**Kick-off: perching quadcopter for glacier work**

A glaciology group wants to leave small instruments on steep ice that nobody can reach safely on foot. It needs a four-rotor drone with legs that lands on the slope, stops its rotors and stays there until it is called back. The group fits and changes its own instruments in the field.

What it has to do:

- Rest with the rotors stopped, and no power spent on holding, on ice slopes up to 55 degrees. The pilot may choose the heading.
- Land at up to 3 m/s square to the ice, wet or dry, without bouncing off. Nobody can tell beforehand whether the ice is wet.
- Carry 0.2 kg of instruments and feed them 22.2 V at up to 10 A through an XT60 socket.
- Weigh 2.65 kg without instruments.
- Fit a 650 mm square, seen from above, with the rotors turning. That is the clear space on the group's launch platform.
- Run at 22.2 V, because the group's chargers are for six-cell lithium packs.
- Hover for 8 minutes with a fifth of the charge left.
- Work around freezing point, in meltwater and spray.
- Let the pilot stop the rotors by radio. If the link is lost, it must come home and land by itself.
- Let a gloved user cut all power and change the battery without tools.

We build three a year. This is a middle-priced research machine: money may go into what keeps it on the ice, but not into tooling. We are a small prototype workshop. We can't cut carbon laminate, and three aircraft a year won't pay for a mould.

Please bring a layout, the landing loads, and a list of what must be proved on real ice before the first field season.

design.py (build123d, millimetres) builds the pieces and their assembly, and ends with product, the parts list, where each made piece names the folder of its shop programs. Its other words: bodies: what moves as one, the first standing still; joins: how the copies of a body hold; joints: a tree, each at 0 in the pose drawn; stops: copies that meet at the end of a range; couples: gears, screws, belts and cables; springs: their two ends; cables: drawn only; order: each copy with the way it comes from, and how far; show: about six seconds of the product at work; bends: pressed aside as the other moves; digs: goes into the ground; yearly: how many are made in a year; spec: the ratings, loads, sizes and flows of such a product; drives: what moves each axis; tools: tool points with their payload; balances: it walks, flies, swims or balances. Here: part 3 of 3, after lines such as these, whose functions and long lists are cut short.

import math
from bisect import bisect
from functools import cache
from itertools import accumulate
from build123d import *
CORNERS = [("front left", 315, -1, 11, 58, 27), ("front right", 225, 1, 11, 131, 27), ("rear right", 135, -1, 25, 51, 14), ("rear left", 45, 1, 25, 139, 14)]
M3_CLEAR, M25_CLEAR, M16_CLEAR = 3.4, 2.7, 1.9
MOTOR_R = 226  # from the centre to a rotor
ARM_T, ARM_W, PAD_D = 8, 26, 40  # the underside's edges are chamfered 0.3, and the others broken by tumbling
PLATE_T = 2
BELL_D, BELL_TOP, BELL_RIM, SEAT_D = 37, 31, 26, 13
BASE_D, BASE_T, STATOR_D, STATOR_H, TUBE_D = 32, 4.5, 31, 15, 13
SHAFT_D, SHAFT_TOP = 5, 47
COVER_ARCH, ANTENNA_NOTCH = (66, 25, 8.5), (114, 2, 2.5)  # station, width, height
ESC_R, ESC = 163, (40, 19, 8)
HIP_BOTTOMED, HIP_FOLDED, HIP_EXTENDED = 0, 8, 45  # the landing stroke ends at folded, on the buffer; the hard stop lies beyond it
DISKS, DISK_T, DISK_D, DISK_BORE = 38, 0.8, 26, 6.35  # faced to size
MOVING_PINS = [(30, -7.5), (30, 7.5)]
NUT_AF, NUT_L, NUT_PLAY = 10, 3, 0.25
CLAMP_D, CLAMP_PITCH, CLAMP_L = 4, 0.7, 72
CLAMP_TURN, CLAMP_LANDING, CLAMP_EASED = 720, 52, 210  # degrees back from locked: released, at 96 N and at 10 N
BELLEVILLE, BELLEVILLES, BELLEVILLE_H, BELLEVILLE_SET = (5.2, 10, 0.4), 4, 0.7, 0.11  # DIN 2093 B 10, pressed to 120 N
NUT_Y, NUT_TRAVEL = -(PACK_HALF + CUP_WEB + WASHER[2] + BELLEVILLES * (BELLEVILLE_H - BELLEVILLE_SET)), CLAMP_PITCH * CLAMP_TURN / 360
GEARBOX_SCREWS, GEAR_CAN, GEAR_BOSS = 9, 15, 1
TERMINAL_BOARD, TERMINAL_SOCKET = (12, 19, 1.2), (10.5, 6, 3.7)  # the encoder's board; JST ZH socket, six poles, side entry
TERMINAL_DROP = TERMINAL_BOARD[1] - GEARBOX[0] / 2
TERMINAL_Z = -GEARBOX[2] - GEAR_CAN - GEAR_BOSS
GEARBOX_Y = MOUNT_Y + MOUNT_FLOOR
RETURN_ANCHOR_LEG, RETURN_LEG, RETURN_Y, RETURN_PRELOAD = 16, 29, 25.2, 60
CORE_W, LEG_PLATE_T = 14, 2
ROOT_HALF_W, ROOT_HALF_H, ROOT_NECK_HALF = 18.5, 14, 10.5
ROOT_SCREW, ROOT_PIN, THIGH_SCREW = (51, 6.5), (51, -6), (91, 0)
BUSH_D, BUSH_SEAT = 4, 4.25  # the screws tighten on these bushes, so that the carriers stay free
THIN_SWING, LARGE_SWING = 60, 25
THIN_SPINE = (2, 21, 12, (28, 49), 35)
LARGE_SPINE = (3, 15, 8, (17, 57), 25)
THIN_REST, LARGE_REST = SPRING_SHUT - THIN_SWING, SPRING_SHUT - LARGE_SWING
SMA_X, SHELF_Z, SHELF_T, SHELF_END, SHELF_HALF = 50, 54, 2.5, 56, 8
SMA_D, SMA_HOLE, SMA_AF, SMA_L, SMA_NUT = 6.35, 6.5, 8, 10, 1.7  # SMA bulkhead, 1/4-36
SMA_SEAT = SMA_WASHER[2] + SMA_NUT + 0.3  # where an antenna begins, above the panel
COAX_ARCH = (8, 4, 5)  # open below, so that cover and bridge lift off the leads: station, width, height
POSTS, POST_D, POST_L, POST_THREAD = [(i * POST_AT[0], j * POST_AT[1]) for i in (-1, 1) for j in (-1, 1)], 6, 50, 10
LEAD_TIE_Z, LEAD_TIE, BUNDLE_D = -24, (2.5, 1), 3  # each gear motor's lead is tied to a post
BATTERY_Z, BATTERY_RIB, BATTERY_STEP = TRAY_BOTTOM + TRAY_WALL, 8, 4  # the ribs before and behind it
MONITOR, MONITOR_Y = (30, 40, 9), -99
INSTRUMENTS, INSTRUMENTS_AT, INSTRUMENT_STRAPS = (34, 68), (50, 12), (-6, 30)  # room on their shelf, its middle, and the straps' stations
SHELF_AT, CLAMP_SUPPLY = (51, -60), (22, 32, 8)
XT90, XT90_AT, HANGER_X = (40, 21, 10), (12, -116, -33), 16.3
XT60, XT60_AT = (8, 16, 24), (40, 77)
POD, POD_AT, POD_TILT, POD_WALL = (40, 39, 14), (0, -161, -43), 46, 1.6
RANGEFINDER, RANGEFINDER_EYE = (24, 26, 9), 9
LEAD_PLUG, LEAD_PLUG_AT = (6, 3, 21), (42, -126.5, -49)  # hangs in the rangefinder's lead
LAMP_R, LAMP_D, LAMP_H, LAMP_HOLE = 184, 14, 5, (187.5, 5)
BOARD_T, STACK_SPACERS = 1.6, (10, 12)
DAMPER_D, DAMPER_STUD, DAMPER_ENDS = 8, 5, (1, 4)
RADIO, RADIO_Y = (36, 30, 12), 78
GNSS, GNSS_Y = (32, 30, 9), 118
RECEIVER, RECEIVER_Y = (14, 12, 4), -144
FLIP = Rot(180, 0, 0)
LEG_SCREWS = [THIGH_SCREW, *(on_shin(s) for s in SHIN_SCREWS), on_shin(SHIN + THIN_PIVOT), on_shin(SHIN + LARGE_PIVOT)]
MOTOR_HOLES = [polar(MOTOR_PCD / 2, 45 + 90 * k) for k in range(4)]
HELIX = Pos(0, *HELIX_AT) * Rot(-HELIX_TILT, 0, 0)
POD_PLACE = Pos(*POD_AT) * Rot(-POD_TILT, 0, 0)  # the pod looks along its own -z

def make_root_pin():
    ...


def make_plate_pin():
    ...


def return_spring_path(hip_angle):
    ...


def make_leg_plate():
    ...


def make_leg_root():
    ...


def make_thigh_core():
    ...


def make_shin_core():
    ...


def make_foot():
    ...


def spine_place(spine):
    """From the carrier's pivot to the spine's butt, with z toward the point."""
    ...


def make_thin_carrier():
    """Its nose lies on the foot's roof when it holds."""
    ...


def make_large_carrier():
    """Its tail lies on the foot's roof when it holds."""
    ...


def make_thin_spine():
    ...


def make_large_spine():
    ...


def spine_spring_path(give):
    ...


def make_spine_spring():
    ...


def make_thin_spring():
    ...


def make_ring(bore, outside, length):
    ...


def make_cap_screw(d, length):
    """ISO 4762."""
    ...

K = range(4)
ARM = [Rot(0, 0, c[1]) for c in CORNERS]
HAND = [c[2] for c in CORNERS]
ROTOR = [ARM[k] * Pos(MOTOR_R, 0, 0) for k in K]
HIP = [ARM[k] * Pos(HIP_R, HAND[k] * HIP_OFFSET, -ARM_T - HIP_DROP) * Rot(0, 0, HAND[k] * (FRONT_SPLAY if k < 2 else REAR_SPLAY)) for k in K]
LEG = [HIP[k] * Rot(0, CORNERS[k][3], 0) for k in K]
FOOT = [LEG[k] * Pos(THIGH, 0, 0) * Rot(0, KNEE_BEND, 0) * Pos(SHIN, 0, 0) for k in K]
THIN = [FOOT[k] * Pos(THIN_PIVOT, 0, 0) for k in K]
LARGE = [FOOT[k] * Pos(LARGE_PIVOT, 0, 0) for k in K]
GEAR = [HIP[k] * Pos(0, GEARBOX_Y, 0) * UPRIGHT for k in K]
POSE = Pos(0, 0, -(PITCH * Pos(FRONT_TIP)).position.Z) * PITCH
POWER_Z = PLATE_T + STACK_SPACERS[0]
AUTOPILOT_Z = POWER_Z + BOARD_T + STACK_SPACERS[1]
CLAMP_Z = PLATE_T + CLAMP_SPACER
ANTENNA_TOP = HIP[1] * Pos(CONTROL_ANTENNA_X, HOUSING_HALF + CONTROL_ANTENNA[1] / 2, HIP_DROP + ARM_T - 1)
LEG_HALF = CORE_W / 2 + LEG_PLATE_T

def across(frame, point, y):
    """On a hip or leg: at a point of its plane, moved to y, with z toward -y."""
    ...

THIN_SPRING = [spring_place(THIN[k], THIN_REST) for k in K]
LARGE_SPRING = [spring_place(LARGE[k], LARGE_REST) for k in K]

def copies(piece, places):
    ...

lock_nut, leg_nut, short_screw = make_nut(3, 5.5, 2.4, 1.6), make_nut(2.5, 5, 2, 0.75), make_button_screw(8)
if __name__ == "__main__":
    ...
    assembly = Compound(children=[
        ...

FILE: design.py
        *copies(make_leg_root(), LEG),  # Leg root
        *copies(make_root_pin(), [across(LEG[k], p, -ROOT_HALF_W) * FLIP for k in K for p in MOVING_PINS]),  # Root pin
        *copies(make_leg_plate(), [across(LEG[k], (0, 0), y) for k in K for y in (LEG_HALF, -CORE_W / 2)]),  # Leg plate
        *copies(make_plate_pin(), [across(LEG[k], ROOT_PIN, -ROOT_NECK_HALF) * FLIP for k in K]),  # Plate pin
        *copies(make_cap_screw(2.5, 25), [across(LEG[k], ROOT_SCREW, -ROOT_NECK_HALF) for k in K]),  # Root screw
        *copies(leg_nut, [across(LEG[k], ROOT_SCREW, ROOT_NECK_HALF) * FLIP for k in K]),  # Root nut
        *copies(make_thigh_core(), LEG),  # Thigh core
        *copies(make_shin_core(), LEG),  # Shin core
        *copies(make_cap_screw(2.5, 22), [across(LEG[k], p, -LEG_HALF) for k in K for p in LEG_SCREWS]),  # Leg screw
        *copies(leg_nut, [across(LEG[k], p, LEG_HALF) * FLIP for k in K for p in LEG_SCREWS]),  # Leg nut
        *copies(make_foot(), FOOT),  # Foot
        *copies(make_ring(M25_CLEAR, BUSH_D, CORE_W), [across(p, (0, 0), CORE_W / 2) for k in K for p in (THIN[k], LARGE[k])]),  # Pivot bush
        *copies(make_thin_carrier(), THIN),  # Thin carrier
        *copies(make_large_carrier(), LARGE),  # Large carrier
        *copies(make_thin_spine(), [p * spine_place(THIN_SPINE) for p in THIN]),  # Thin spine
        *copies(make_large_spine(), [p * spine_place(LARGE_SPINE) for p in LARGE]),  # Large spine
        *copies(make_spine_spring(), LARGE_SPRING),  # Spine spring
        *copies(make_thin_spring(), THIN_SPRING),  # Thin spring
    ])


# ---------------------------------------------------------------- the product

X, Y, Z = Vector(1, 0, 0), Vector(0, 1, 0), Vector(0, 0, 1)
BODY = Pos()
NAME = [c[0] for c in CORNERS]
HALF_PACK = DISKS // 2


def spot(frame, *point):
    return [round(v, 3) for v in (POSE * frame * Pos(*point)).position]


def way(frame, direction):
    return [round(v, 6) for v in (POSE * frame * Pos(direction)).position - (POSE * frame).position]


def of(piece, k, each=1):
    """The copies of a piece at corner k."""
    return [f"{piece}-{k * each + n + 1}" for n in range(each)]


def one(piece, k):
    return f"{piece}-{k + 1}"


def run(piece, first, last):
    return [f"{piece}-{n}" for n in range(first, last + 1)]


def put(names, frame, direction, travel):
    return {"put": [names] if isinstance(names, str) else names, "from": way(frame, direction), "travel": travel}


def lead_in(names, frame, *moves):
    return {"put": names, "path": [way(frame, Vector(move)) for move in moves]}


def made(name, material, finish, **more):
    return {name: {"folder": name.lower().replace(" ", "_"), "material": material, "finish": finish, **more}}


def bought(name, sold_as, material, finish, grams, **more):
    return {name: {"bought": sold_as, "material": material, "finish": finish, "grams": grams, **more}}


def thread(male, d, pitch, start, end, x=0, y=0):
    return {"male": male, "d": d, "pitch": pitch, "from": [x, y, start], "to": [x, y, end]}


def cover_of(k):
    return one("Arm cover" if HAND[k] > 0 else "Mirrored arm cover", k // 2)


def arm_of(k):
    return f"{'Mirrored ' * (HAND[k] < 0)}{'front' if k < 2 else 'rear'} arm-1".capitalize()


def propeller_of(k):
    return one("Anticlockwise propeller" if k % 2 else "Clockwise propeller", k // 2)


def front_or_rear(piece, k):
    return one(f"{'Front' if k < 2 else 'Rear'} {piece}", k % 2)


CARBON, NYLON, BLACK = "#17181b plastic", "#26272b plastic", "blackened steel"
MOTOR = "brushless outrunner motor 3115, 900 KV, 6S, 58 A, shaft 5"
GEAR_MOTOR = "micro metal gear motor N20, 6 V, 1:298, 50 rpm, with M4 threaded shaft and Hall encoder, 12 counts a motor turn"
ANTENNA = "stalk antenna 5.8 GHz, SMA plug"
SUPPLY = "regulator module 6S to 5 V 3 A in shrink sleeve, with capacitor"
DAMPER = "vibration damper M3, stud and tapped hole, silicone gel 8 x 12, 0.5 N/mm"
THRUST_BEARING = "thrust ball bearing F4-9M, 4 x 9 x 4, stainless"
SMA_PITCH = 0.706

pieces = {}
for name in ("Deck", "Lower plate", "Leg plate", "Fixed disk", "Moving disk"):
    pieces |= made(name, "phenolic laminate", CARBON)
for name in ("Front arm", "Mirrored front arm", "Rear arm", "Mirrored rear arm"):
    pieces |= made(name, "aluminium 7075-T6", "black anodised")
for name in ("Canopy", "Rear cover", "Antenna bridge", "Arm cover", "Mirrored arm cover", "Belly tray", "Sensor pod", "Pod bracket", "Hip housing", "Thrust cup",
             "Gear motor mount", "Leg root", "Thigh core", "Shin core", "Foot", "Thin carrier", "Large carrier"):
    pieces |= made(name, "PA12", NYLON)
for name in ("Front return spring", "Rear return spring", "Spine spring", "Thin spring"):
    pieces |= made(name, "stainless spring steel 301", "stainless steel", flexible=True)
for name, size in {"Arm bolt": "ISO7380 M3x18", "Arm nut": "ISO10511 M3", "Stack screw": "ISO7380 M3x18", "Autopilot screw": "ISO7380 M3x5", "Board screw": "ISO7380 M3x14", "Board nut": "ISO10511 M3",
                   "Cover screw": "ISO7380 M3x6", "Deck screw": "ISO7380 M3x10", "Deck nut": "ISO10511 M3", "Post screw": "ISO7380 M3x8", "Motor screw": "ISO7380 M3x8",
                   "Hip screw": "ISO7380 M3x14", "Ear screw": "ISO7380 M3x20", "Collar nut": "ISO4035 M4", "Gearbox screw": "ISO4762 M1.6x3"}.items():
    pieces[name] = {"bought": size, "material": "stainless steel 304", "finish": "stainless steel"}
for name, size in {"Mount screw": "ISO4762 M2.5x14", "Root screw": "ISO4762 M2.5x25", "Leg screw": "ISO4762 M2.5x22", "Root nut": "ISO10511 M2.5", "Leg nut": "ISO10511 M2.5"}.items():
    pieces[name] = {"bought": size, "material": "stainless steel 304", "finish": BLACK}
for name, size in {"Cover insert": "INSERT M3x4", "Hip insert": "INSERT M3x6", "Mount insert": "INSERT M2.5x4"}.items():
    pieces[name] = {"bought": size}
for name in ("Housing pin", "Root pin", "Plate pin"):
    pieces |= made(name, "stainless steel 420", BLACK)
for name in ("Thin spine", "Large spine"):
    pieces |= made(name, "stainless steel 420", "stainless steel")
for piece in (
    made("Pivot sleeve", "stainless steel 304", "stainless steel"),
    made("Hip buffer", "TPU", "black rubber"),
    made("Sliding nut", "brass C360", "blackened brass", threads=[thread(False, CLAMP_D, CLAMP_PITCH, 0, NUT_L)]),
    made("Clamp board", "FR4", "green plastic"),
    bought("Motor base", MOTOR, "aluminium 7075", "black anodised", 14, threads=[thread(False, 3, 0.5, 0, BASE_T, *p) for p in MOTOR_HOLES]),
    bought("Motor stator", MOTOR, "copper on silicon steel", "copper", 48),
    bought("Motor bearing", MOTOR, "steel", "steel", 1.9),
    bought("Motor bell", MOTOR, "aluminium and steel", "black anodised", 48, threads=[thread(True, SHAFT_D, 0.8, BELL_TOP, SHAFT_TOP)]),
    bought("Clockwise propeller", "propeller 10 x 6, two blades, clockwise", "PA6-GF30", "#7d8089 plastic", 14),
    bought("Anticlockwise propeller", "propeller 10 x 6, two blades, anticlockwise", "PA6-GF30", "#7d8089 plastic", 14),
    bought("Front propeller nut", "flanged lock nut M5, aluminium, red", "aluminium", "#b3202c paint", 0.9, threads=[thread(False, SHAFT_D, 0.8, 0, 6.5)]),
    bought("Rear propeller nut", "flanged lock nut M5, aluminium, black", "aluminium", "black anodised", 0.9, threads=[thread(False, SHAFT_D, 0.8, 0, 6.5)]),
    bought("Speed controller", "bidirectional brushless speed controller 6S 60 A, with 5 V output", "FR4", "black plastic", 16),
    bought("Gear motor", GEAR_MOTOR, "steel", "zinc steel", 8.5, threads=[thread(False, 1.6, 0.35, 0, -1.5, s * GEARBOX_SCREWS / 2) for s in (-1, 1)]),
    bought("Clamp screw", GEAR_MOTOR, "stainless steel", "stainless steel", 7, threads=[thread(True, CLAMP_D, CLAMP_PITCH, 2, CLAMP_L)]),
    bought("Terminal board", GEAR_MOTOR, "FR4", "#1f9a5c plastic", 0.5),
    bought("Terminal socket", GEAR_MOTOR, "PA6", "white plastic", 0.2),
    bought("Encoder cap", GEAR_MOTOR, "PP", "#c9ced2 plastic", 0.6),
    bought("Pivot bush", "brass round spacer M2.5 x 14, plain, outside 4", "brass", "brass", 0.8),
    bought("Disc spring", "disc spring DIN 2093 B, 10 x 5.2 x 0.4, 209 N, stainless", "stainless spring steel 301", "stainless steel", 0.18, flexible=True),
    bought("Spring washer", "shim ring 5 x 10 x 0.5, stainless, DIN 988", "stainless steel", "stainless steel", 0.23),
    bought("Thrust bearing seat", THRUST_BEARING, "stainless steel", "stainless steel", 0.45),
    bought("Thrust bearing race", THRUST_BEARING, "stainless steel", "stainless steel", 0.75),
    bought("Threaded spacer", "aluminium hexagon spacer M3 x 10, threaded, 5.5 across flats", "aluminium", "plain aluminium", 0.55, threads=[thread(False, 3, 0.5, 0, STACK_SPACERS[0])]),
    bought("Damper stud", DAMPER, "aluminium", "plain aluminium", 0.25, threads=[thread(True, 3, 0.5, 0, -DAMPER_STUD)]),
    bought("Damper", DAMPER, "silicone", "grey rubber", 0.35),
    bought("Damper socket", DAMPER, "aluminium", "plain aluminium", 0.45, threads=[thread(False, 3, 0.5, 0, DAMPER_ENDS[1])]),
    bought("Board spacer", "aluminium round spacer M3 x 5, plain, outside 6", "aluminium", "plain aluminium", 0.3),
    bought("Tray post", "aluminium round spacer M3 x 50, tapped at both ends, outside 6", "aluminium", "plain aluminium", 3.4,
           threads=[thread(False, 3, 0.5, start, start + POST_THREAD) for start in (0, POST_L - POST_THREAD)]),
    bought("Large grommet", "rubber grommet for a 20 mm hole, 20 x 15, 2 mm panel", "rubber", "black rubber", 1.8, flexible=True),
    bought("Small grommet", "rubber grommet for a 12 mm hole, 12 x 8, 2 mm panel", "rubber", "black rubber", 0.95, flexible=True),
    bought("Lead tie", "cable tie 2.5 x 100, nylon, 80 N", "pa66", "black plastic", 0.2, flexible=True),
    bought("Battery monitor", "lithium battery monitor 6S, with cell voltage warning, thermistor and serial output, in shrink sleeve", "FR4", "#1c2f8c plastic", 12),
    bought("Power board", "power distribution board 6S, 4 x 60 A, with current sensor and fused auxiliary outputs, conformally coated, 30.5 mm holes", "FR4", "#1d3f8f plastic", 22),
    bought("Autopilot", "flight controller 5 V with inertial sensors and barometer, conformally coated, 30.5 mm holes", "FR4", "black plastic", 14),
    bought("Data radio", "telemetry and video radio module 5 V 2 W, two antenna ports", "aluminium", "plain aluminium", 22),
    bought("Satellite receiver", "RTK satellite receiver module 5 V 0.5 W", "FR4", "black plastic", 12),
    bought("Control receiver", "radio control receiver 2.4 GHz 5 V", "FR4", "black plastic", 1.5),
    bought("Control antenna", "wire antenna 2.4 GHz on a coaxial lead", "PVC", "white plastic", 0.1),
    bought("Lead bush", "flanged insulating bush, nylon, 3.3 x 2 x 7.5", "pa66", "black plastic", 0.06),
    bought("Rangefinder", "laser rangefinder module 5 V 0.6 W", "ABS", "black plastic", 8),
    bought("Lead plug", "in-line plug and socket, four poles, in shrink sleeve", "PA6", "#8d93a0 plastic", 0.6),
    bought("Position lamp", "LED position lamp 5 V 0.3 W, red", "PC", "#a8182c plastic", 1),
    bought("Avionics supply", SUPPLY, "FR4", "#dcdedc plastic", 13),
    bought("Supply capacitor", SUPPLY, "aluminium", "dark grey plastic", 2),
    bought("Clamp supply", "regulator module 6S to 6 V 3 A in shrink sleeve", "FR4", "#1c2f8c plastic", 13),
    bought("Battery", "lithium polymer battery pack 6S, 22.2 V, 4500 mAh, 60 C, with balance lead", "lithium polymer", "#1b1b20 plastic", 640),
    bought("Battery strap", "hook-and-loop battery strap 16 x 250", "fabric", "black fabric", 4, flexible=True),
    bought("Instrument strap", "hook-and-loop battery strap 16 x 250", "fabric", "black fabric", 4, flexible=True),
    bought("Battery plug", "XT90 plug and socket, 90 A", "PA6", "#d9b514 plastic", 15),
    bought("Payload plug", "XT60 plug and socket, 60 A", "PA6", "#d99a14 plastic", 7),
    bought("Cable tie", "cable tie 3.6 x 140, nylon, 180 N", "pa66", "black plastic", 0.6, flexible=True),
    bought("SMA socket", "SMA bulkhead socket 1/4-36 with lead", "brass", "gold", 3, threads=[thread(True, SMA_D, SMA_PITCH, 0, SMA_L)]),
    bought("SMA washer", "SMA panel washer, 6.5 x 11 x 0.5", "brass", "gold", 0.26),
    bought("SMA nut", "SMA panel nut 1/4-36", "brass", "gold", 0.35, threads=[thread(False, SMA_D, SMA_PITCH, 0, SMA_NUT)]),
    bought("Antenna plug", ANTENNA, "brass", "gold", 3, threads=[thread(False, SMA_D, SMA_PITCH, 0, SMA_L - SHELF_T - SMA_SEAT)]),
    bought("Antenna stalk", ANTENNA, "ABS", "black plastic", 5),
    bought("Helix antenna", "helical satellite antenna L1/L2, SMA plug", "ABS", "black plastic", 16, threads=[thread(False, SMA_D, SMA_PITCH, 0, SMA_L - SHELF_T - SMA_SEAT)]),
):
    pieces |= piece

bodies, joints, stops, couples, springs, drives, bends = {"frame": ["Deck-1"]}, [], [], [], [], [], []
joins = [[module, seat, "glue"] for module, seat in (  # on double-sided foam tape, and peeled off to be changed
    ("Battery monitor-1", "Deck-1"), ("Data radio-1", "Deck-1"), ("Satellite receiver-1", "Deck-1"), ("Control receiver-1", "Deck-1"), ("Control antenna-1", "Hip housing-2"),
    ("Avionics supply-1", "Antenna bridge-1"), ("Clamp supply-1", "Belly tray-1"),
    ("Rangefinder-1", "Sensor pod-1"), ("Position lamp-1", arm_of(0)), ("Position lamp-2", arm_of(1)), *((one("Speed controller", k), arm_of(k)) for k in K))]
joins += [["Battery plug-1", "Pod bracket-1", "glue"], ["Payload plug-1", "Lower plate-1", "glue"]]  # only the aircraft's half of each is bonded
joins += [[one("Lead bush", k), arm_of(k), "glue"] for k in (0, 1)]
joins += [[grommet, "Deck-1", "snap"] for grommet in run("Large grommet", 1, 2) + run("Small grommet", 1, 3)]
joins += [[one("Lead tie", k), one("Tray post", k), "tie"] for k in K]
# Here and in the hips, the knurled inserts are melted into the nylon, not pressed cold
joins += [[f"Cover insert-{n + 1}", seat, "press"] for n, seat in enumerate(["Canopy-1"] * 4 + ["Rear cover-1"] * 4 + ["Antenna bridge-1"] * 4 + ["Pod bracket-1"] * 2)]
joins += [[strap, held, "tie"] for strap in run("Battery strap", 1, 2) for held in ("Battery-1", "Belly tray-1")]
joins += [[strap, "Belly tray-1", "tie"] for strap in run("Instrument strap", 1, 2)]
corner_steps = []

for k in K:
    at, hip, leg, foot, angle = NAME[k], HIP[k], LEG[k], FOOT[k], CORNERS[k][3]
    moving, fixed = of("Moving disk", k, HALF_PACK), of("Fixed disk", k, HALF_PACK)
    housing, root, nut, spring = one("Hip housing", k), one("Leg root", k), one("Sliding nut", k), front_or_rear("return spring", k)
    bodies |= {
        f"{at} rotor": [one("Motor bell", k), propeller_of(k), front_or_rear("propeller nut", k)],
        f"{at} leg": [root, *moving, *of("Root pin", k, 2), *of("Leg plate", k, 2), *of("Leg screw", k, 5), *of("Leg nut", k, 5),
                      *(one(p, k) for p in ("Plate pin", "Root screw", "Root nut", "Thigh core", "Shin core", "Foot")), *of("Pivot bush", k, 2)],
        f"{at} clamp screw": [one(p, k) for p in ("Clamp screw", "Collar nut", "Thrust bearing race")],
        f"{at} clamp nut": [nut],
        f"{at} thin spine": [one("Thin carrier", k), one("Thin spine", k)],
        f"{at} large spine": [one("Large carrier", k), one("Large spine", k)]}
    joints += [
        {"name": f"{at} rotor", "type": "hinge", "on": "frame", "moves": f"{at} rotor", "at": spot(ROTOR[k], 0, 0, BELL_TOP / 2), "axis": way(BODY, Z)},
        {"name": f"{at} hip", "type": "hinge", "on": "frame", "moves": f"{at} leg", "at": spot(hip, 0, 0, 0), "axis": way(hip, Y), "range": [HIP_BOTTOMED - angle, HIP_EXTENDED - angle],
         "holds_by": [fixed[-1], moving[-1]], "lifted": True},
        {"name": f"{at} clamp", "type": "hinge", "on": "frame", "moves": f"{at} clamp screw", "at": spot(hip, 0, GEARBOX_Y, 0), "axis": way(hip, Y), "range": [0, CLAMP_TURN]},
        {"name": f"{at} clamp nut", "type": "slide", "on": "frame", "moves": f"{at} clamp nut", "at": spot(hip, 0, NUT_Y, 0), "axis": way(hip, -Y), "range": [0, NUT_TRAVEL]}]
    couples.append({"follows": f"{at} clamp nut", "drive": f"{at} clamp", "ratio": CLAMP_PITCH / 360, "between": [nut, one("Clamp screw", k)]})
    stops += [{"joint": f"{at} hip", "at": end - angle, "between": [moving[0], fixed[0]]} for end in (HIP_BOTTOMED, HIP_EXTENDED)]
    bends += [[one("Hip buffer", k), disk] for disk in moving]
    stops.append({"joint": f"{at} clamp nut", "at": NUT_TRAVEL, "between": [nut, one("Thrust cup", k)]})
    drives += [{"joint": f"{at} rotor", "by": [one("Motor stator", k), one("Motor bell", k)], "rated": 0.35, "peak": 0.6, "speed": 90000},
               {"joint": f"{at} clamp", "by": [one("Gear motor", k), one("Clamp screw", k)], "rated": 0.05, "peak": 0.2, "speed": 300}]
    first, _, last = return_spring_path(angle)
    springs.append({"copy": spring, "from": ["frame", spot(across(hip, (0, 0), RETURN_Y), first @ 0)], "to": [f"{at} leg", spot(across(hip, (0, 0), RETURN_Y), last @ 1)]})
    for size, pivot, spine, swing, coil, place, rest in (("Thin", THIN[k], THIN_SPINE, [0, THIN_SWING], one("Thin spring", k), THIN_SPRING[k], THIN_REST),
                                                         ("Large", LARGE[k], LARGE_SPINE, [0, LARGE_SWING], one("Spine spring", k), LARGE_SPRING[k], LARGE_REST)):
        point, (first, _, last) = f"{at} {size.lower()} spine", spine_spring_path(rest)
        joints.append({"name": point, "type": "hinge", "on": f"{at} leg", "moves": point, "at": spot(pivot, 0, 0, 0), "axis": way(pivot, Y), "range": swing, "lifted": True})
        stops += [{"joint": point, "at": end, "between": [one(f"{size} carrier", k), one("Foot", k)]} for end in swing]
        springs.append({"copy": coil, "from": [f"{at} leg", spot(place, first @ 0)], "to": [point, spot(place, last @ 1)]})
        joins.append([one(f"{size} spine", k), one(f"{size} carrier", k), "glue"])
        corner_steps.append({"group": point, "steps": [
            {"put": [one(f"{size} carrier", k)]}, put(one(f"{size} spine", k), pivot * spine_place(spine), Z, 14), put(coil, pivot * Rot(0, rest, 0), Z, 10)]})
    joins += [[piece, housing, "press"] for piece in of("Hip insert", k, 4) + of("Mount insert", k, 3) + of("Housing pin", k, 2) + of("Pivot sleeve", k)]
    joins.append([one("Terminal board", k), one("Gear motor", k), "solder"])
    joins.append([one("Collar nut", k), one("Clamp screw", k), "glue"])  # locked on the thread with retaining compound
    joins += [[pin, root, "press"] for pin in (*of("Root pin", k, 2), one("Plate pin", k))]
    joins += [[tie, held, "tie"] for tie in of("Cable tie", k, 2) for held in (cover_of(k), arm_of(k))]
    pack = [disk for both in zip(moving, fixed) for disk in both]
    corner_steps += [
        {"group": f"{at} foot", "steps": [
            {"put": [one("Foot", k)]}, put(f"@{at} large spine", foot * Rot(0, LARGE_REST, 0), -Z, 20), put(f"@{at} thin spine", foot, -Z, 24),
            put(of("Pivot bush", k, 2), foot, -Y, 16)]},
        {"group": f"{at} leg", "steps": [
            {"put": [root]}, put(of("Leg plate", k, 2), leg, X, 15), put(one("Plate pin", k), leg, Y, 24), put(one("Root screw", k), leg, -Y, 27), put(one("Root nut", k), leg, Y, 5),
            put(one("Thigh core", k), leg, Z, 32), put(one("Shin core", k), foot, Z, 25), put(f"@{at} foot", foot, X, 45),
            put(of("Leg screw", k, 5), leg, -Y, 24), put(of("Leg nut", k, 5), leg, Y, 6)]},
        {"group": f"{at} clamp drive", "steps": [
            {"put": [one("Gear motor mount", k)]}, put([one(p, k) for p in ("Gear motor", "Clamp screw", "Terminal board", "Terminal socket", "Encoder cap")], hip, Y, 85),
            put(of("Gearbox screw", k, 2), hip, -Y, 12), put(one("Collar nut", k), hip, -Y, 72), put([one("Thrust bearing race", k), one("Thrust bearing seat", k)], hip, -Y, 70),
            put(spring, hip, -Y, 8)]},
        # The disks are stacked in turn on dummy pins and gauged; the pins and the sleeve push the dummies out.
        {"group": f"{at} pack", "steps": [{"put": pack[:1]}, *(put(disk, hip, -Y, 3) for disk in pack[1:]), put(one("Hip buffer", k), hip, -Y, 33)]},
        {"group": f"{at} cup", "steps": [
            {"put": [one("Thrust cup", k)]}, *(put(piece, hip, -Z, 14) for piece in (one("Spring washer", k), *of("Disc spring", k, BELLEVILLES), nut))]},
        {"group": f"{at} hip", "steps": [
            {"put": [housing]}, put(of("Hip insert", k, 4), hip, Z, 8), put(of("Mount insert", k, 3), hip, Y, 6),
            lead_in([f"@{at} cup"], hip, (0, 14, 0), (0, 0, -40)), put(f"@{at} pack", hip, -Z, 55), put(of("Housing pin", k, 2), hip, Y, 42),
            put(one("Pivot sleeve", k), hip, Y, 42), put(f"@{at} leg", leg, X, 18), put(of("Root pin", k, 2), leg, Y, 38),
            put(f"@{at} clamp drive", hip, Y, 75), put(of("Mount screw", k, 3), hip, Y, 16)]}]  # the gear motor runs its screw into the nut


def from_above(names, travel=20):
    return put(names, BODY, Z, travel)


def from_below(names, travel=20):
    return put(names, BODY, -Z, travel)


# Screws that end in a tapped hole or an insert, not in a lock nut, are set with medium thread locker.
order = [
    *corner_steps,
    {"group": "deck", "steps": [
        {"put": ["Deck-1"]}, from_above(run("Large grommet", 1, 2) + run("Small grommet", 1, 3), 8), from_above(run("Board spacer", 1, 4)), from_above("Clamp board-1"),
        from_above(run("Board screw", 1, 4)), from_below(run("Board nut", 1, 4), 8), from_below("Battery monitor-1")]},
    {"group": "canopy", "steps": [{"put": ["Canopy-1"]}, from_below(run("Cover insert", 1, 4), 6)]},
    {"group": "rear cover", "steps": [
        {"put": ["Rear cover-1"]}, from_below(run("Cover insert", 5, 8), 6), put("SMA socket-3", HELIX, -Z, 45), put("SMA washer-3", HELIX, Z, 20), put("SMA nut-3", HELIX, Z, 20), put("Helix antenna-1", HELIX, Z, 16)]},
    {"group": "bridge", "steps": [{"put": ["Antenna bridge-1"]}, from_below(run("Cover insert", 9, 12), 6)]},
    {"group": "pod", "steps": [{"put": ["Sensor pod-1"]}, put("Rangefinder-1", POD_PLACE, Z, 16)]},
    {"group": "nose", "steps": [{"put": ["Pod bracket-1"]}, put("Cover insert-13", BODY, -X, 6), put("Cover insert-14", BODY, X, 6), put("Battery plug-1", BODY, X, 34)]},
    {"group": "belly", "steps": [{"put": ["Belly tray-1"]}, put("Clamp supply-1", BODY, X, 30)]},
    {"put": ["Lower plate-1"]}, from_below("Payload plug-1"),
    *(from_above(arm_of(k)) for k in K), from_above("@deck"), from_above(run("Arm bolt", 1, 8)), from_below(run("Arm nut", 1, 8)),
    from_above(run("Ear screw", 1, 4), 22), from_below(run("Tray post", 1, 4)),
    from_below(run("Stack screw", 1, 4)), from_above(run("Threaded spacer", 1, 4)), from_above("Power board-1", 25),
    *(from_below(f"@{at} hip") for at in NAME), from_above(run("Hip screw", 1, 16)),
    *(from_above([one("Motor base", k), one("Motor stator", k), *of("Motor bearing", k, 2), one("Motor bell", k)]) for k in K), from_below(run("Motor screw", 1, 16), 14),
    from_above(run("Speed controller", 1, 4)), from_above(run("Lead bush", 1, 2), 10), from_below(run("Position lamp", 1, 2), 8),
    # Every power lead is soldered now, and the current sensor's lead is plugged, while the power board lies open.
    *(from_above([one(p, k) for p in ("Damper stud", "Damper", "Damper socket")], 8) for k in K), from_above("Autopilot-1"), from_above(run("Autopilot screw", 1, 4), 8),
    from_above(["Data radio-1", "Satellite receiver-1", "Control receiver-1"]), put("Control antenna-1", HIP[1], Y, 5),
    from_below("@nose"), from_above(run("Deck screw", 1, 2)), from_below(run("Deck nut", 1, 2), 8),
    put("@pod", BODY, -Y, 40), put("Cover screw-13", BODY, -X, 8), put("Cover screw-14", BODY, X, 8), put("Lead plug-1", BODY, -Y, 10),
    # All signal and antenna leads are plugged now and laid in the covers' arches; the helix antenna's lead has a loop for this.
    from_above("@rear cover", 45), from_below(run("Cover screw", 5, 8), 8),
    from_above("@bridge", 60), from_below(run("Cover screw", 9, 12), 8),
    lead_in(["SMA socket-1"], BODY, (0, 0, -10.5), (-20, 0, 0)), lead_in(["SMA socket-2"], BODY, (0, 0, -10.5), (20, 0, 0)),
    from_above(run("SMA washer", 1, 2), 10), from_above(run("SMA nut", 1, 2), 10),
    *(from_above([one("Antenna plug", k), one("Antenna stalk", k)], 10) for k in (0, 1)), from_above([cover_of(k) for k in K], 12),
    {"put": run("Cable tie", 1, 8) + run("Lead tie", 1, 4), "in_place": "tied"},
    put(["Avionics supply-1", "Supply capacitor-1"], BODY, X, 20),
    from_below("@belly", 50), from_below(run("Post screw", 1, 4), 30),
    from_above("@canopy", 65), from_below(run("Cover screw", 1, 4), 95),
    from_above([propeller_of(k) for k in K]), from_above([front_or_rear("propeller nut", k) for k in K], 10),
    lead_in(["Battery-1"], BODY, (0, 0, BATTERY_STEP + 0.5), (0, 240, 0)), {"put": run("Battery strap", 1, 2) + run("Instrument strap", 1, 2), "in_place": "threaded"}]


def cable(d, colour, points, frame=BODY):
    """A lead through points of the frame; it runs smoothly through each."""
    path = [(frame * Pos(p)).position for p in points]
    heads = [((b - p).normalized() if b != p else Vector()) + ((p - a).normalized() if a != p else Vector()) for a, p, b in zip(path[:1] + path, path, path[1:] + path[-1:])]
    return {"d": d, "finish": f"{colour} rubber", "through": [["frame", spot(BODY, p), way(BODY, h.normalized())] for p, h in zip(path, heads)]}


def pair(d, colours, points, pitch=0):
    """Two leads side by side; with a pitch, twisted."""
    route = Edge.make_spline([Vector(p) for p in points])
    count = round(route.length / (pitch / 4 if pitch else 7))
    cores, across_it = ([], []), Vector(1, 2, 3)
    for i in range(count + 1):
        p, heading = route.position_at(i / count), route.tangent_at(i / count)
        across_it = (across_it - heading * across_it.dot(heading)).normalized()
        beside = across_it.rotate(Axis((0, 0, 0), heading), 90 * i if pitch else 0) * (d / 2 + 0.05)
        cores[0].append(p + beside)
        cores[1].append(p - beside)
    return [cable(d, colour, core) for colour, core in zip(colours, cores)]


def at_gear_motor(k, below):
    return tuple((GEAR[k] * Pos(0, -TERMINAL_DROP - below, TERMINAL_Z + TERMINAL_SOCKET[2] / 2)).position)


def in_arm(k, points):
    """Points along an arm, on the side away from its hip."""
    return [tuple((ARM[k] * Pos(r, -HAND[k] * aside, z)).position) for r, aside, z in points]


def down_post(x, y):
    """Where a gear motor's lead runs through its tie."""
    return [(x - math.copysign(POST_D + BUNDLE_D, x) / 2, y, LEAD_TIE_Z + dz) for dz in (3, -3)]


# Supply rails
#   22.2 V, 20 A in hover, 180 A for a second and 90 A after it: battery, XT90 plug (the main switch, under the nose), power board with current sensor; 10 AWG. Nothing in this rail opens by itself
#   22.2 V, 58 A peak each: power board to the four speed controllers, 14 AWG; three phases from each to its motor, 16 AWG; the autopilot limits their sum, which it reads through the current sensor's lead
#   5 V, 3 A: avionics supply (its leads are plugged in the arches of the left arm covers) to the autopilot, which feeds the radios, the satellite receiver and the rangefinder through their signal leads
#   6 V, 3 A: clamp supply to the clamp board and its 1.1 A fuse; two double bridges drive the four gear motors (0.13 A clamping, 0.4 A at stall) and read their current, which limits the torque and tells where a pack closes
#   3.3 V, 50 mA: the clamp board's regulator to its controller and the four encoders, which set the clamp force and end the release before its stop; each motor's twisted lead is two strands of three 30 AWG cores
#   22.2 V, 10 A: power board to the payload's XT60 plug; 5 V from each front speed controller to its lamp
# The battery monitor reads the cells and their temperature through the balance lead and tells the autopilot, which warns and lands; on the ice it calls for take-off.
# Stop circuit: only the pilot's kill channel disarms the four rotor outputs; pulling the XT90 cuts all drives. If the link is lost, the autopilot holds, then returns and lands.
PAD_Z, PILOT_Z, CLAMP_TOP = POWER_Z + BOARD_T, AUTOPILOT_Z + BOARD_T, CLAMP_Z + BOARD_T
RED_BLACK, TWISTED = ("#a81e32", "black"), ("#6b4a26", "black")
MONITOR_Z, THROUGH_ARCH = -MONITOR[2] / 2, [(64, 7, 2.6), (53, 5, 3.6), (47, 5.3, 4.6), (42, 7, 8), (36, 10, 13)]
cables = [cable(2.6, "white", [(-14, -98, -46), (-15, -102, -43), (-21, -103, -30), (-25, -101, -13), (-21, -99, -6), (-MONITOR[0] / 2, MONITOR_Y, MONITOR_Z)]),
          # no lead but a loop of cord, tied to the battery's half of the XT90 and to the balance plug, so that one pull parts both
          cable(1.5, "#c8641e", [(-8, -116, -33), (-14, -116, -32.5), (-30, -116, -28), (-46, -115, -19), (-38, -110, -7), (-22, -105, MONITOR_Z), (-MONITOR[0] / 2, MONITOR_Y - 5, MONITOR_Z)]),
          cable(1.2, "grey", [(-MONITOR[0] / 2, -88, MONITOR_Z), (-22, -87, -6), (-30, -82, -7), (-32.3, -79.5, -2), (-32.3, -79.3, 8), (-28, -66, 20), (-24, -30, 28), (-19.3, -5, PILOT_Z + 2)]),
          # the current sensor's lead, from the power board's socket to the autopilot's, with a loop that leaves the dampers free
          cable(1.2, "grey", [(0, 12, PAD_Z + 1.5), (0, 9, PAD_Z + 2), (-2, 4, PAD_Z + 5), (-9, 1, PAD_Z + 6), (-18, 1, PAD_Z + 5.5), (-22, 1, PAD_Z + 5.5), (-25.5, 1, PAD_Z + 7), (-27, 1, PILOT_Z - 3),
                              (-25.5, 1, PILOT_Z + 0.5), (-22, 1, PILOT_Z + 2), (-19.3, 1, PILOT_Z + 2)])]

for s, colour in zip((1, -1), RED_BLACK):
    y, x = XT90_AT[1] + 4.5 * s, 2.3 * s
    cables += [
        cable(4.2, colour, [(12 + 4 * s, -98, -55), (9 + 4 * s, -104 + s, -55.5), (-1, y, -56), (-11, y, -56), (-23, y, -45), (-12, y, -33), (-8, y, -33)]),
        cable(4.2, colour, [(32, y, -31), (35, y, -31), (44, y + 1, -26), (46, y + 3, -16), (40, y + 5, -8), (23 + x, -97 + x, -6), (20.3 + x, -81 + x / 2, -5.2), (10 + x / 2, -72 + x, -5),
                            (x, -63, -5.2), (x, -54, -4.2), (x, -47, 1.5), (x, -41, 9), (1.3 * x, -32, 15.4), (1.3 * x, -23, PAD_Z + 2.1)])]
for k in K:
    cables += [cable(3, colour, [(18.5, 8.5 * s, PAD_Z + 1.5), (29, 8 * s, PAD_Z + 1.5), (44, 3.5 * s, 9), (58, 3 * s, 6.5), (100, 3 * s, 6), (130, 3 * s, 5), (ESC_R - ESC[0] / 2, 3 * s, 4)], ARM[k]) for s, colour in zip((1, -1), RED_BLACK)]
    cables += [cable(2, "black", [(ESC_R + ESC[0] / 2, 2.3 * s, 4), (199, 2.3 * s, 3), (MOTOR_R - 12.2, 2.2 * s, 2.5)], ARM[k]) for s in (-1, 0, 1)]
    cables.append(cable(1.4, "white", [(20, 7.5, PILOT_Z + 2), (28, 7, PILOT_Z + 1.5), (37, 4, 21), (45, 0, 12), (58, 0, 9.5), (100, 0, 9.5), (130, 0, 8), (ESC_R - ESC[0] / 2, 0, 6.5)], ARM[k]))
for k in (0, 1):
    x, y = LAMP_HOLE[0], HAND[k] * LAMP_HOLE[1]
    cables.append(cable(1.2, "black", [(x, y, -ARM_T), (x, y, -1), (x - 1.5, y, 2.6), (ESC_R + ESC[0] / 2, y, 4)], ARM[k]))
cables += [
    *pair(1.2, TWISTED, [(19, -88, CLAMP_TOP + 5), (24, -86, 14), (29, -82, 8), (29.5, -81.8, -3), (31, -77, -12), (31.5, -67, -15.5), *down_post(*POSTS[2]),
                         (34, -55, -34), (60, -46, -40), (92, -48, -52), (108, -56, -70), at_gear_motor(0, 7), at_gear_motor(0, 0)]),
    *pair(1.2, TWISTED, [(-19, -88, CLAMP_TOP + 5), (-24, -86, 14), (-30, -82, 8), (-30.5, -81.5, -3), (-31.5, -77, -12), (-31.5, -67, -15.5), *down_post(*POSTS[0]),
                         (-35, -69, -37), (-46, -73, -62), (-62, -74, -84), (-84, -74, -92), (-103, -73, -94), (-108, -80, -88), (-98, -84, -85), (-80, -86, -87), (-60, -92, -90),
                         (-47, -108, -88), at_gear_motor(1, 18), at_gear_motor(1, 8), at_gear_motor(1, 0)], 20),
    *pair(1.2, TWISTED, [(-19, -75, CLAMP_TOP + 5), (-24, -76, 14), (-28.5, -78.5, 8), (-28.5, -78.5, -3), (-27, -74, -14), (-26, -60, -19), (-27, -20, -19), (-28, 30, -19), (-31.5, 56, -16),
                         *down_post(*POSTS[1]), (-33, 68, -33), (-42, 69, -35), (-55, 52, -35), (-92, 50, -52), (-110, 58, -70), at_gear_motor(2, 7), at_gear_motor(2, 0)]),
    *pair(1.2, TWISTED, [(19, -75, CLAMP_TOP + 5), (24, -76, 14), (28, -79, 8), (28, -79, -3), (27, -74, -14), (26, -60, -19), (27, -20, -19), (28, 30, -19), (31.5, 56, -16),
                         *down_post(*POSTS[3]), (31, 70, -35), (32, 88, -44), (33, 100, -64), (34, 110, -72), at_gear_motor(3, 7), at_gear_motor(3, 0)]),
    *pair(1.6, RED_BLACK, [(10, -23, PAD_Z + 0.8), (13, -34, 15), (26, -58, 15), (31, -74, 13), (31, -78, 5), (31, -78, -3), (40, -75, -13), (48, -58, -32), (52, -36, -56),
                           (51, -33, -73), (51, -40, -78.4), (SHELF_AT[0], SHELF_AT[1] + CLAMP_SUPPLY[1] / 2, -78.4)]),
    *pair(2, RED_BLACK, [(45, SHELF_AT[1] - CLAMP_SUPPLY[1] / 2, -78.4), (45, -80, -78), (44, -88, -72), (37, -95, -59), (34, -94, -47), (40, -90, -36), (39, -85, -22), (32.5, -81, -10),
                         (31.5, -80.5, -2), (31.5, -80.5, 7), (26, -80, 18), (14, -74, 21), (8, -65, CLAMP_TOP + 5)]),
    *pair(2.4, RED_BLACK, [(0, 23, PAD_Z + 2), (0, 36, 14), (0.5, 45, 5), (2.5, 51, -3), (8, 60, -5), (20, 70, -4.5), (30, 76, -4.5), (XT60_AT[0], XT60_AT[1], -5.5)]),
    *pair(1.6, RED_BLACK, [(19.5, -4, PAD_Z + 0.8), (26, -9, 15.5), *in_arm(0, [*THROUGH_ARCH[::-1], (69, 11, 3), (66, 17, 6)]), (58, -35, 15), (57, -35, 22), (55.5, -31, 24)]),
    *pair(1.6, ("#a81e32", "white"), [(53, 3, 25), (53.5, 12, 20), *in_arm(3, [(56, 18, 10), (66, 16, 5), (73, 12, 2.6), (72, 8, 2.4), *THROUGH_ARCH]), (27, 9, 25), (19.3, 5, PILOT_Z + 2)]),
    *pair(1.4, ("white", "black"), [(0, -21.2, PILOT_Z + 2), (0, -34, 27), (-4, -52, 24), (-7, -65, CLAMP_TOP + 5)]),
    *pair(1.2, ("grey", "black"), [(5, -21.2, PILOT_Z + 2), (6, -50, 30), (5, -115, 27), (3, -130, 14), (2, -140, PLATE_T + RECEIVER[2])]),
    cable(1.6, "#b5652a", [(-5, -21.2, PILOT_Z + 2), (-6, -50, 31), (-5, -120, 30), (-1, -152, 18), (0, -160, 6), (0.5, -159.5, -2), (9, -154, -7), (24, -145, -4), (36, -132, -6), (41, -127.5, -17),
                           tuple(Vector(LEAD_PLUG_AT) + Z * LEAD_PLUG[2])]),
    cable(1.6, "#b5652a", [LEAD_PLUG_AT, (41.5, -128, -54), (39, -134, -53), (38, -137, -42), (43, -137, -26), (38, -139, -11), (24, -150, -6.5), (10, -158, -11), (2, -159, -25),
                           tuple((POD_PLACE * Pos(0, 0, POD_WALL - POD[2] / 2 + RANGEFINDER[2])).position)]),
    cable(2.5, "grey", [(4, 21.2, PILOT_Z + 2), (5, 36, 25), (7, 52, 13), (8, RADIO_Y - RADIO[1] / 2, 9)]),
    cable(2.5, "grey", [(-4, 21.2, PILOT_Z + 2), (-4, 50, 26), (-3, 88, 21), (-2, 106, PLATE_T + GNSS[2])]),
    cable(1, "white", [(-5, -140, PLATE_T + RECEIVER[2]), (-12, -128, 18), (-24, -100, 22), (-30, -60, 14), (-34, -45, 7),
                       *in_arm(1, [(60, -7, 4), (80, -8, 2), (104, -9, 1.2), (ANTENNA_NOTCH[0], -ARM_W / 2, 1.2), (118, -24, 1.6), (120.2, -29.6, 1.4)]), tuple(ANTENNA_TOP.position)]),
    *(cable(1.8, "black", [(s * SMA_X, 0, SHELF_Z - SHELF_T - 7), (s * SMA_X, 1.5, 41), (s * 49.5, 6, 38), (s * 49, 9, 30), (s * 49, 8.3, 12), (s * 47, COAX_ARCH[0], 5), (s * 42, COAX_ARCH[0], 3.2),
                           (s * 36, COAX_ARCH[0], 4.5), (s * 33, 10, 11), (s * 32, 20, 24), (s * 24, 40, 28), (s * 15, 62, 21), (s * 13, 70, PLATE_T + RADIO[2])]) for s in (-1, 1)),
    cable(1.8, "black", [tuple((HELIX * Pos(0, 0, -SHELF_T - 7)).position), (1, 142, 15.5), (8, 134, 16), (18, 120, 21), (21, 98, 26), (10, 82, 29), (-10, 82, 29), (-21, 98, 25), (-22, 122, 15),
                         (-17, 135, 10), (-9, 141, 7), (-2, 139, 7), (0, GNSS_Y + GNSS[1] / 2, 7)])]

EXTENDED = {f"{c[0]} hip": HIP_EXTENDED - c[3] for c in CORNERS}
LANDED = dict.fromkeys(EXTENDED, 10)
TRAILING = {f"{c[0]} thin spine": c[5] for c in CORNERS} | {f"{at} large spine": LARGE_SWING for at in NAME}
WEDGED = {f"{at} {size} spine": 0 for at in NAME[2:] for size in ("thin", "large")}


def rotors(turns):
    return {f"{at} rotor": 360 * turns * (1 if k % 2 else -1) for k, at in enumerate(NAME)}


def clamps(angle):
    return {f"{at} clamp": angle for at in NAME}


product = {
    "name": "Ice-perching quadcopter",
    "yearly": 3,
    "pieces": pieces,
    "bodies": bodies,
    "joins": joins,
    "joints": joints,
    "stops": stops,
    "couples": couples,
    "springs": springs,
    "bends": bends,
    "drives": drives,
    "balances": True,
    "digs": run("Thin spine", 1, 4) + run("Large spine", 1, 4),
    "tools": [{"on": "Belly tray-1", "at": spot(BODY, *INSTRUMENTS_AT, BATTERY_Z), "payload_kg": 0.2}],  # small instruments, an estimate
    "cables": cables,
    "order": order,
    "show": [
        {"move": rotors(3) | clamps(CLAMP_TURN / 2), "seconds": 1.2, "steady": True},  # lift off
        {"move": rotors(6) | clamps(CLAMP_TURN) | EXTENDED, "seconds": 1.2, "steady": True},  # the clamps let go and the springs swing the legs down
        {"move": rotors(12) | clamps(CLAMP_LANDING), "seconds": 2.4, "steady": True},  # the brakes are set for landing
        {"move": rotors(13) | LANDED | TRAILING, "seconds": 0.4},  # touchdown on the toes: the legs fold against their brakes, and the spines trail
        {"move": rotors(11) | clamps(CLAMP_EASED) | dict.fromkeys(EXTENDED, 0), "seconds": 0.7},  # the brakes ease, and reverse thrust folds the legs on and rolls the large spines into the ice
        {"move": rotors(10) | clamps(0) | WEDGED, "seconds": 1}],  # the uphill feet's spines wedge in, the rotors run down and the brakes lock
    "spec": {"grams": 2650, "volts": 22.2,
             "loads": [{"on": "Foot-1", "newtons": 120, "way": way(HIP[0] * Rot(0, CORNERS[0][3] - HIP_EXTENDED, 0), Z)},  # touchdown at 3 m/s on a dry brake, as it meets the extended leg
                       {"on": "Foot-2", "newtons": 95, "way": [0, 0, 1]},  # a dry leg on its hard stop, for a fiftieth of a second; perched, a foot bears 7 to 12 N
                       {"on": "Motor base-1", "newtons": 35, "way": way(BODY, Z)}]},  # one rotor's full thrust
}
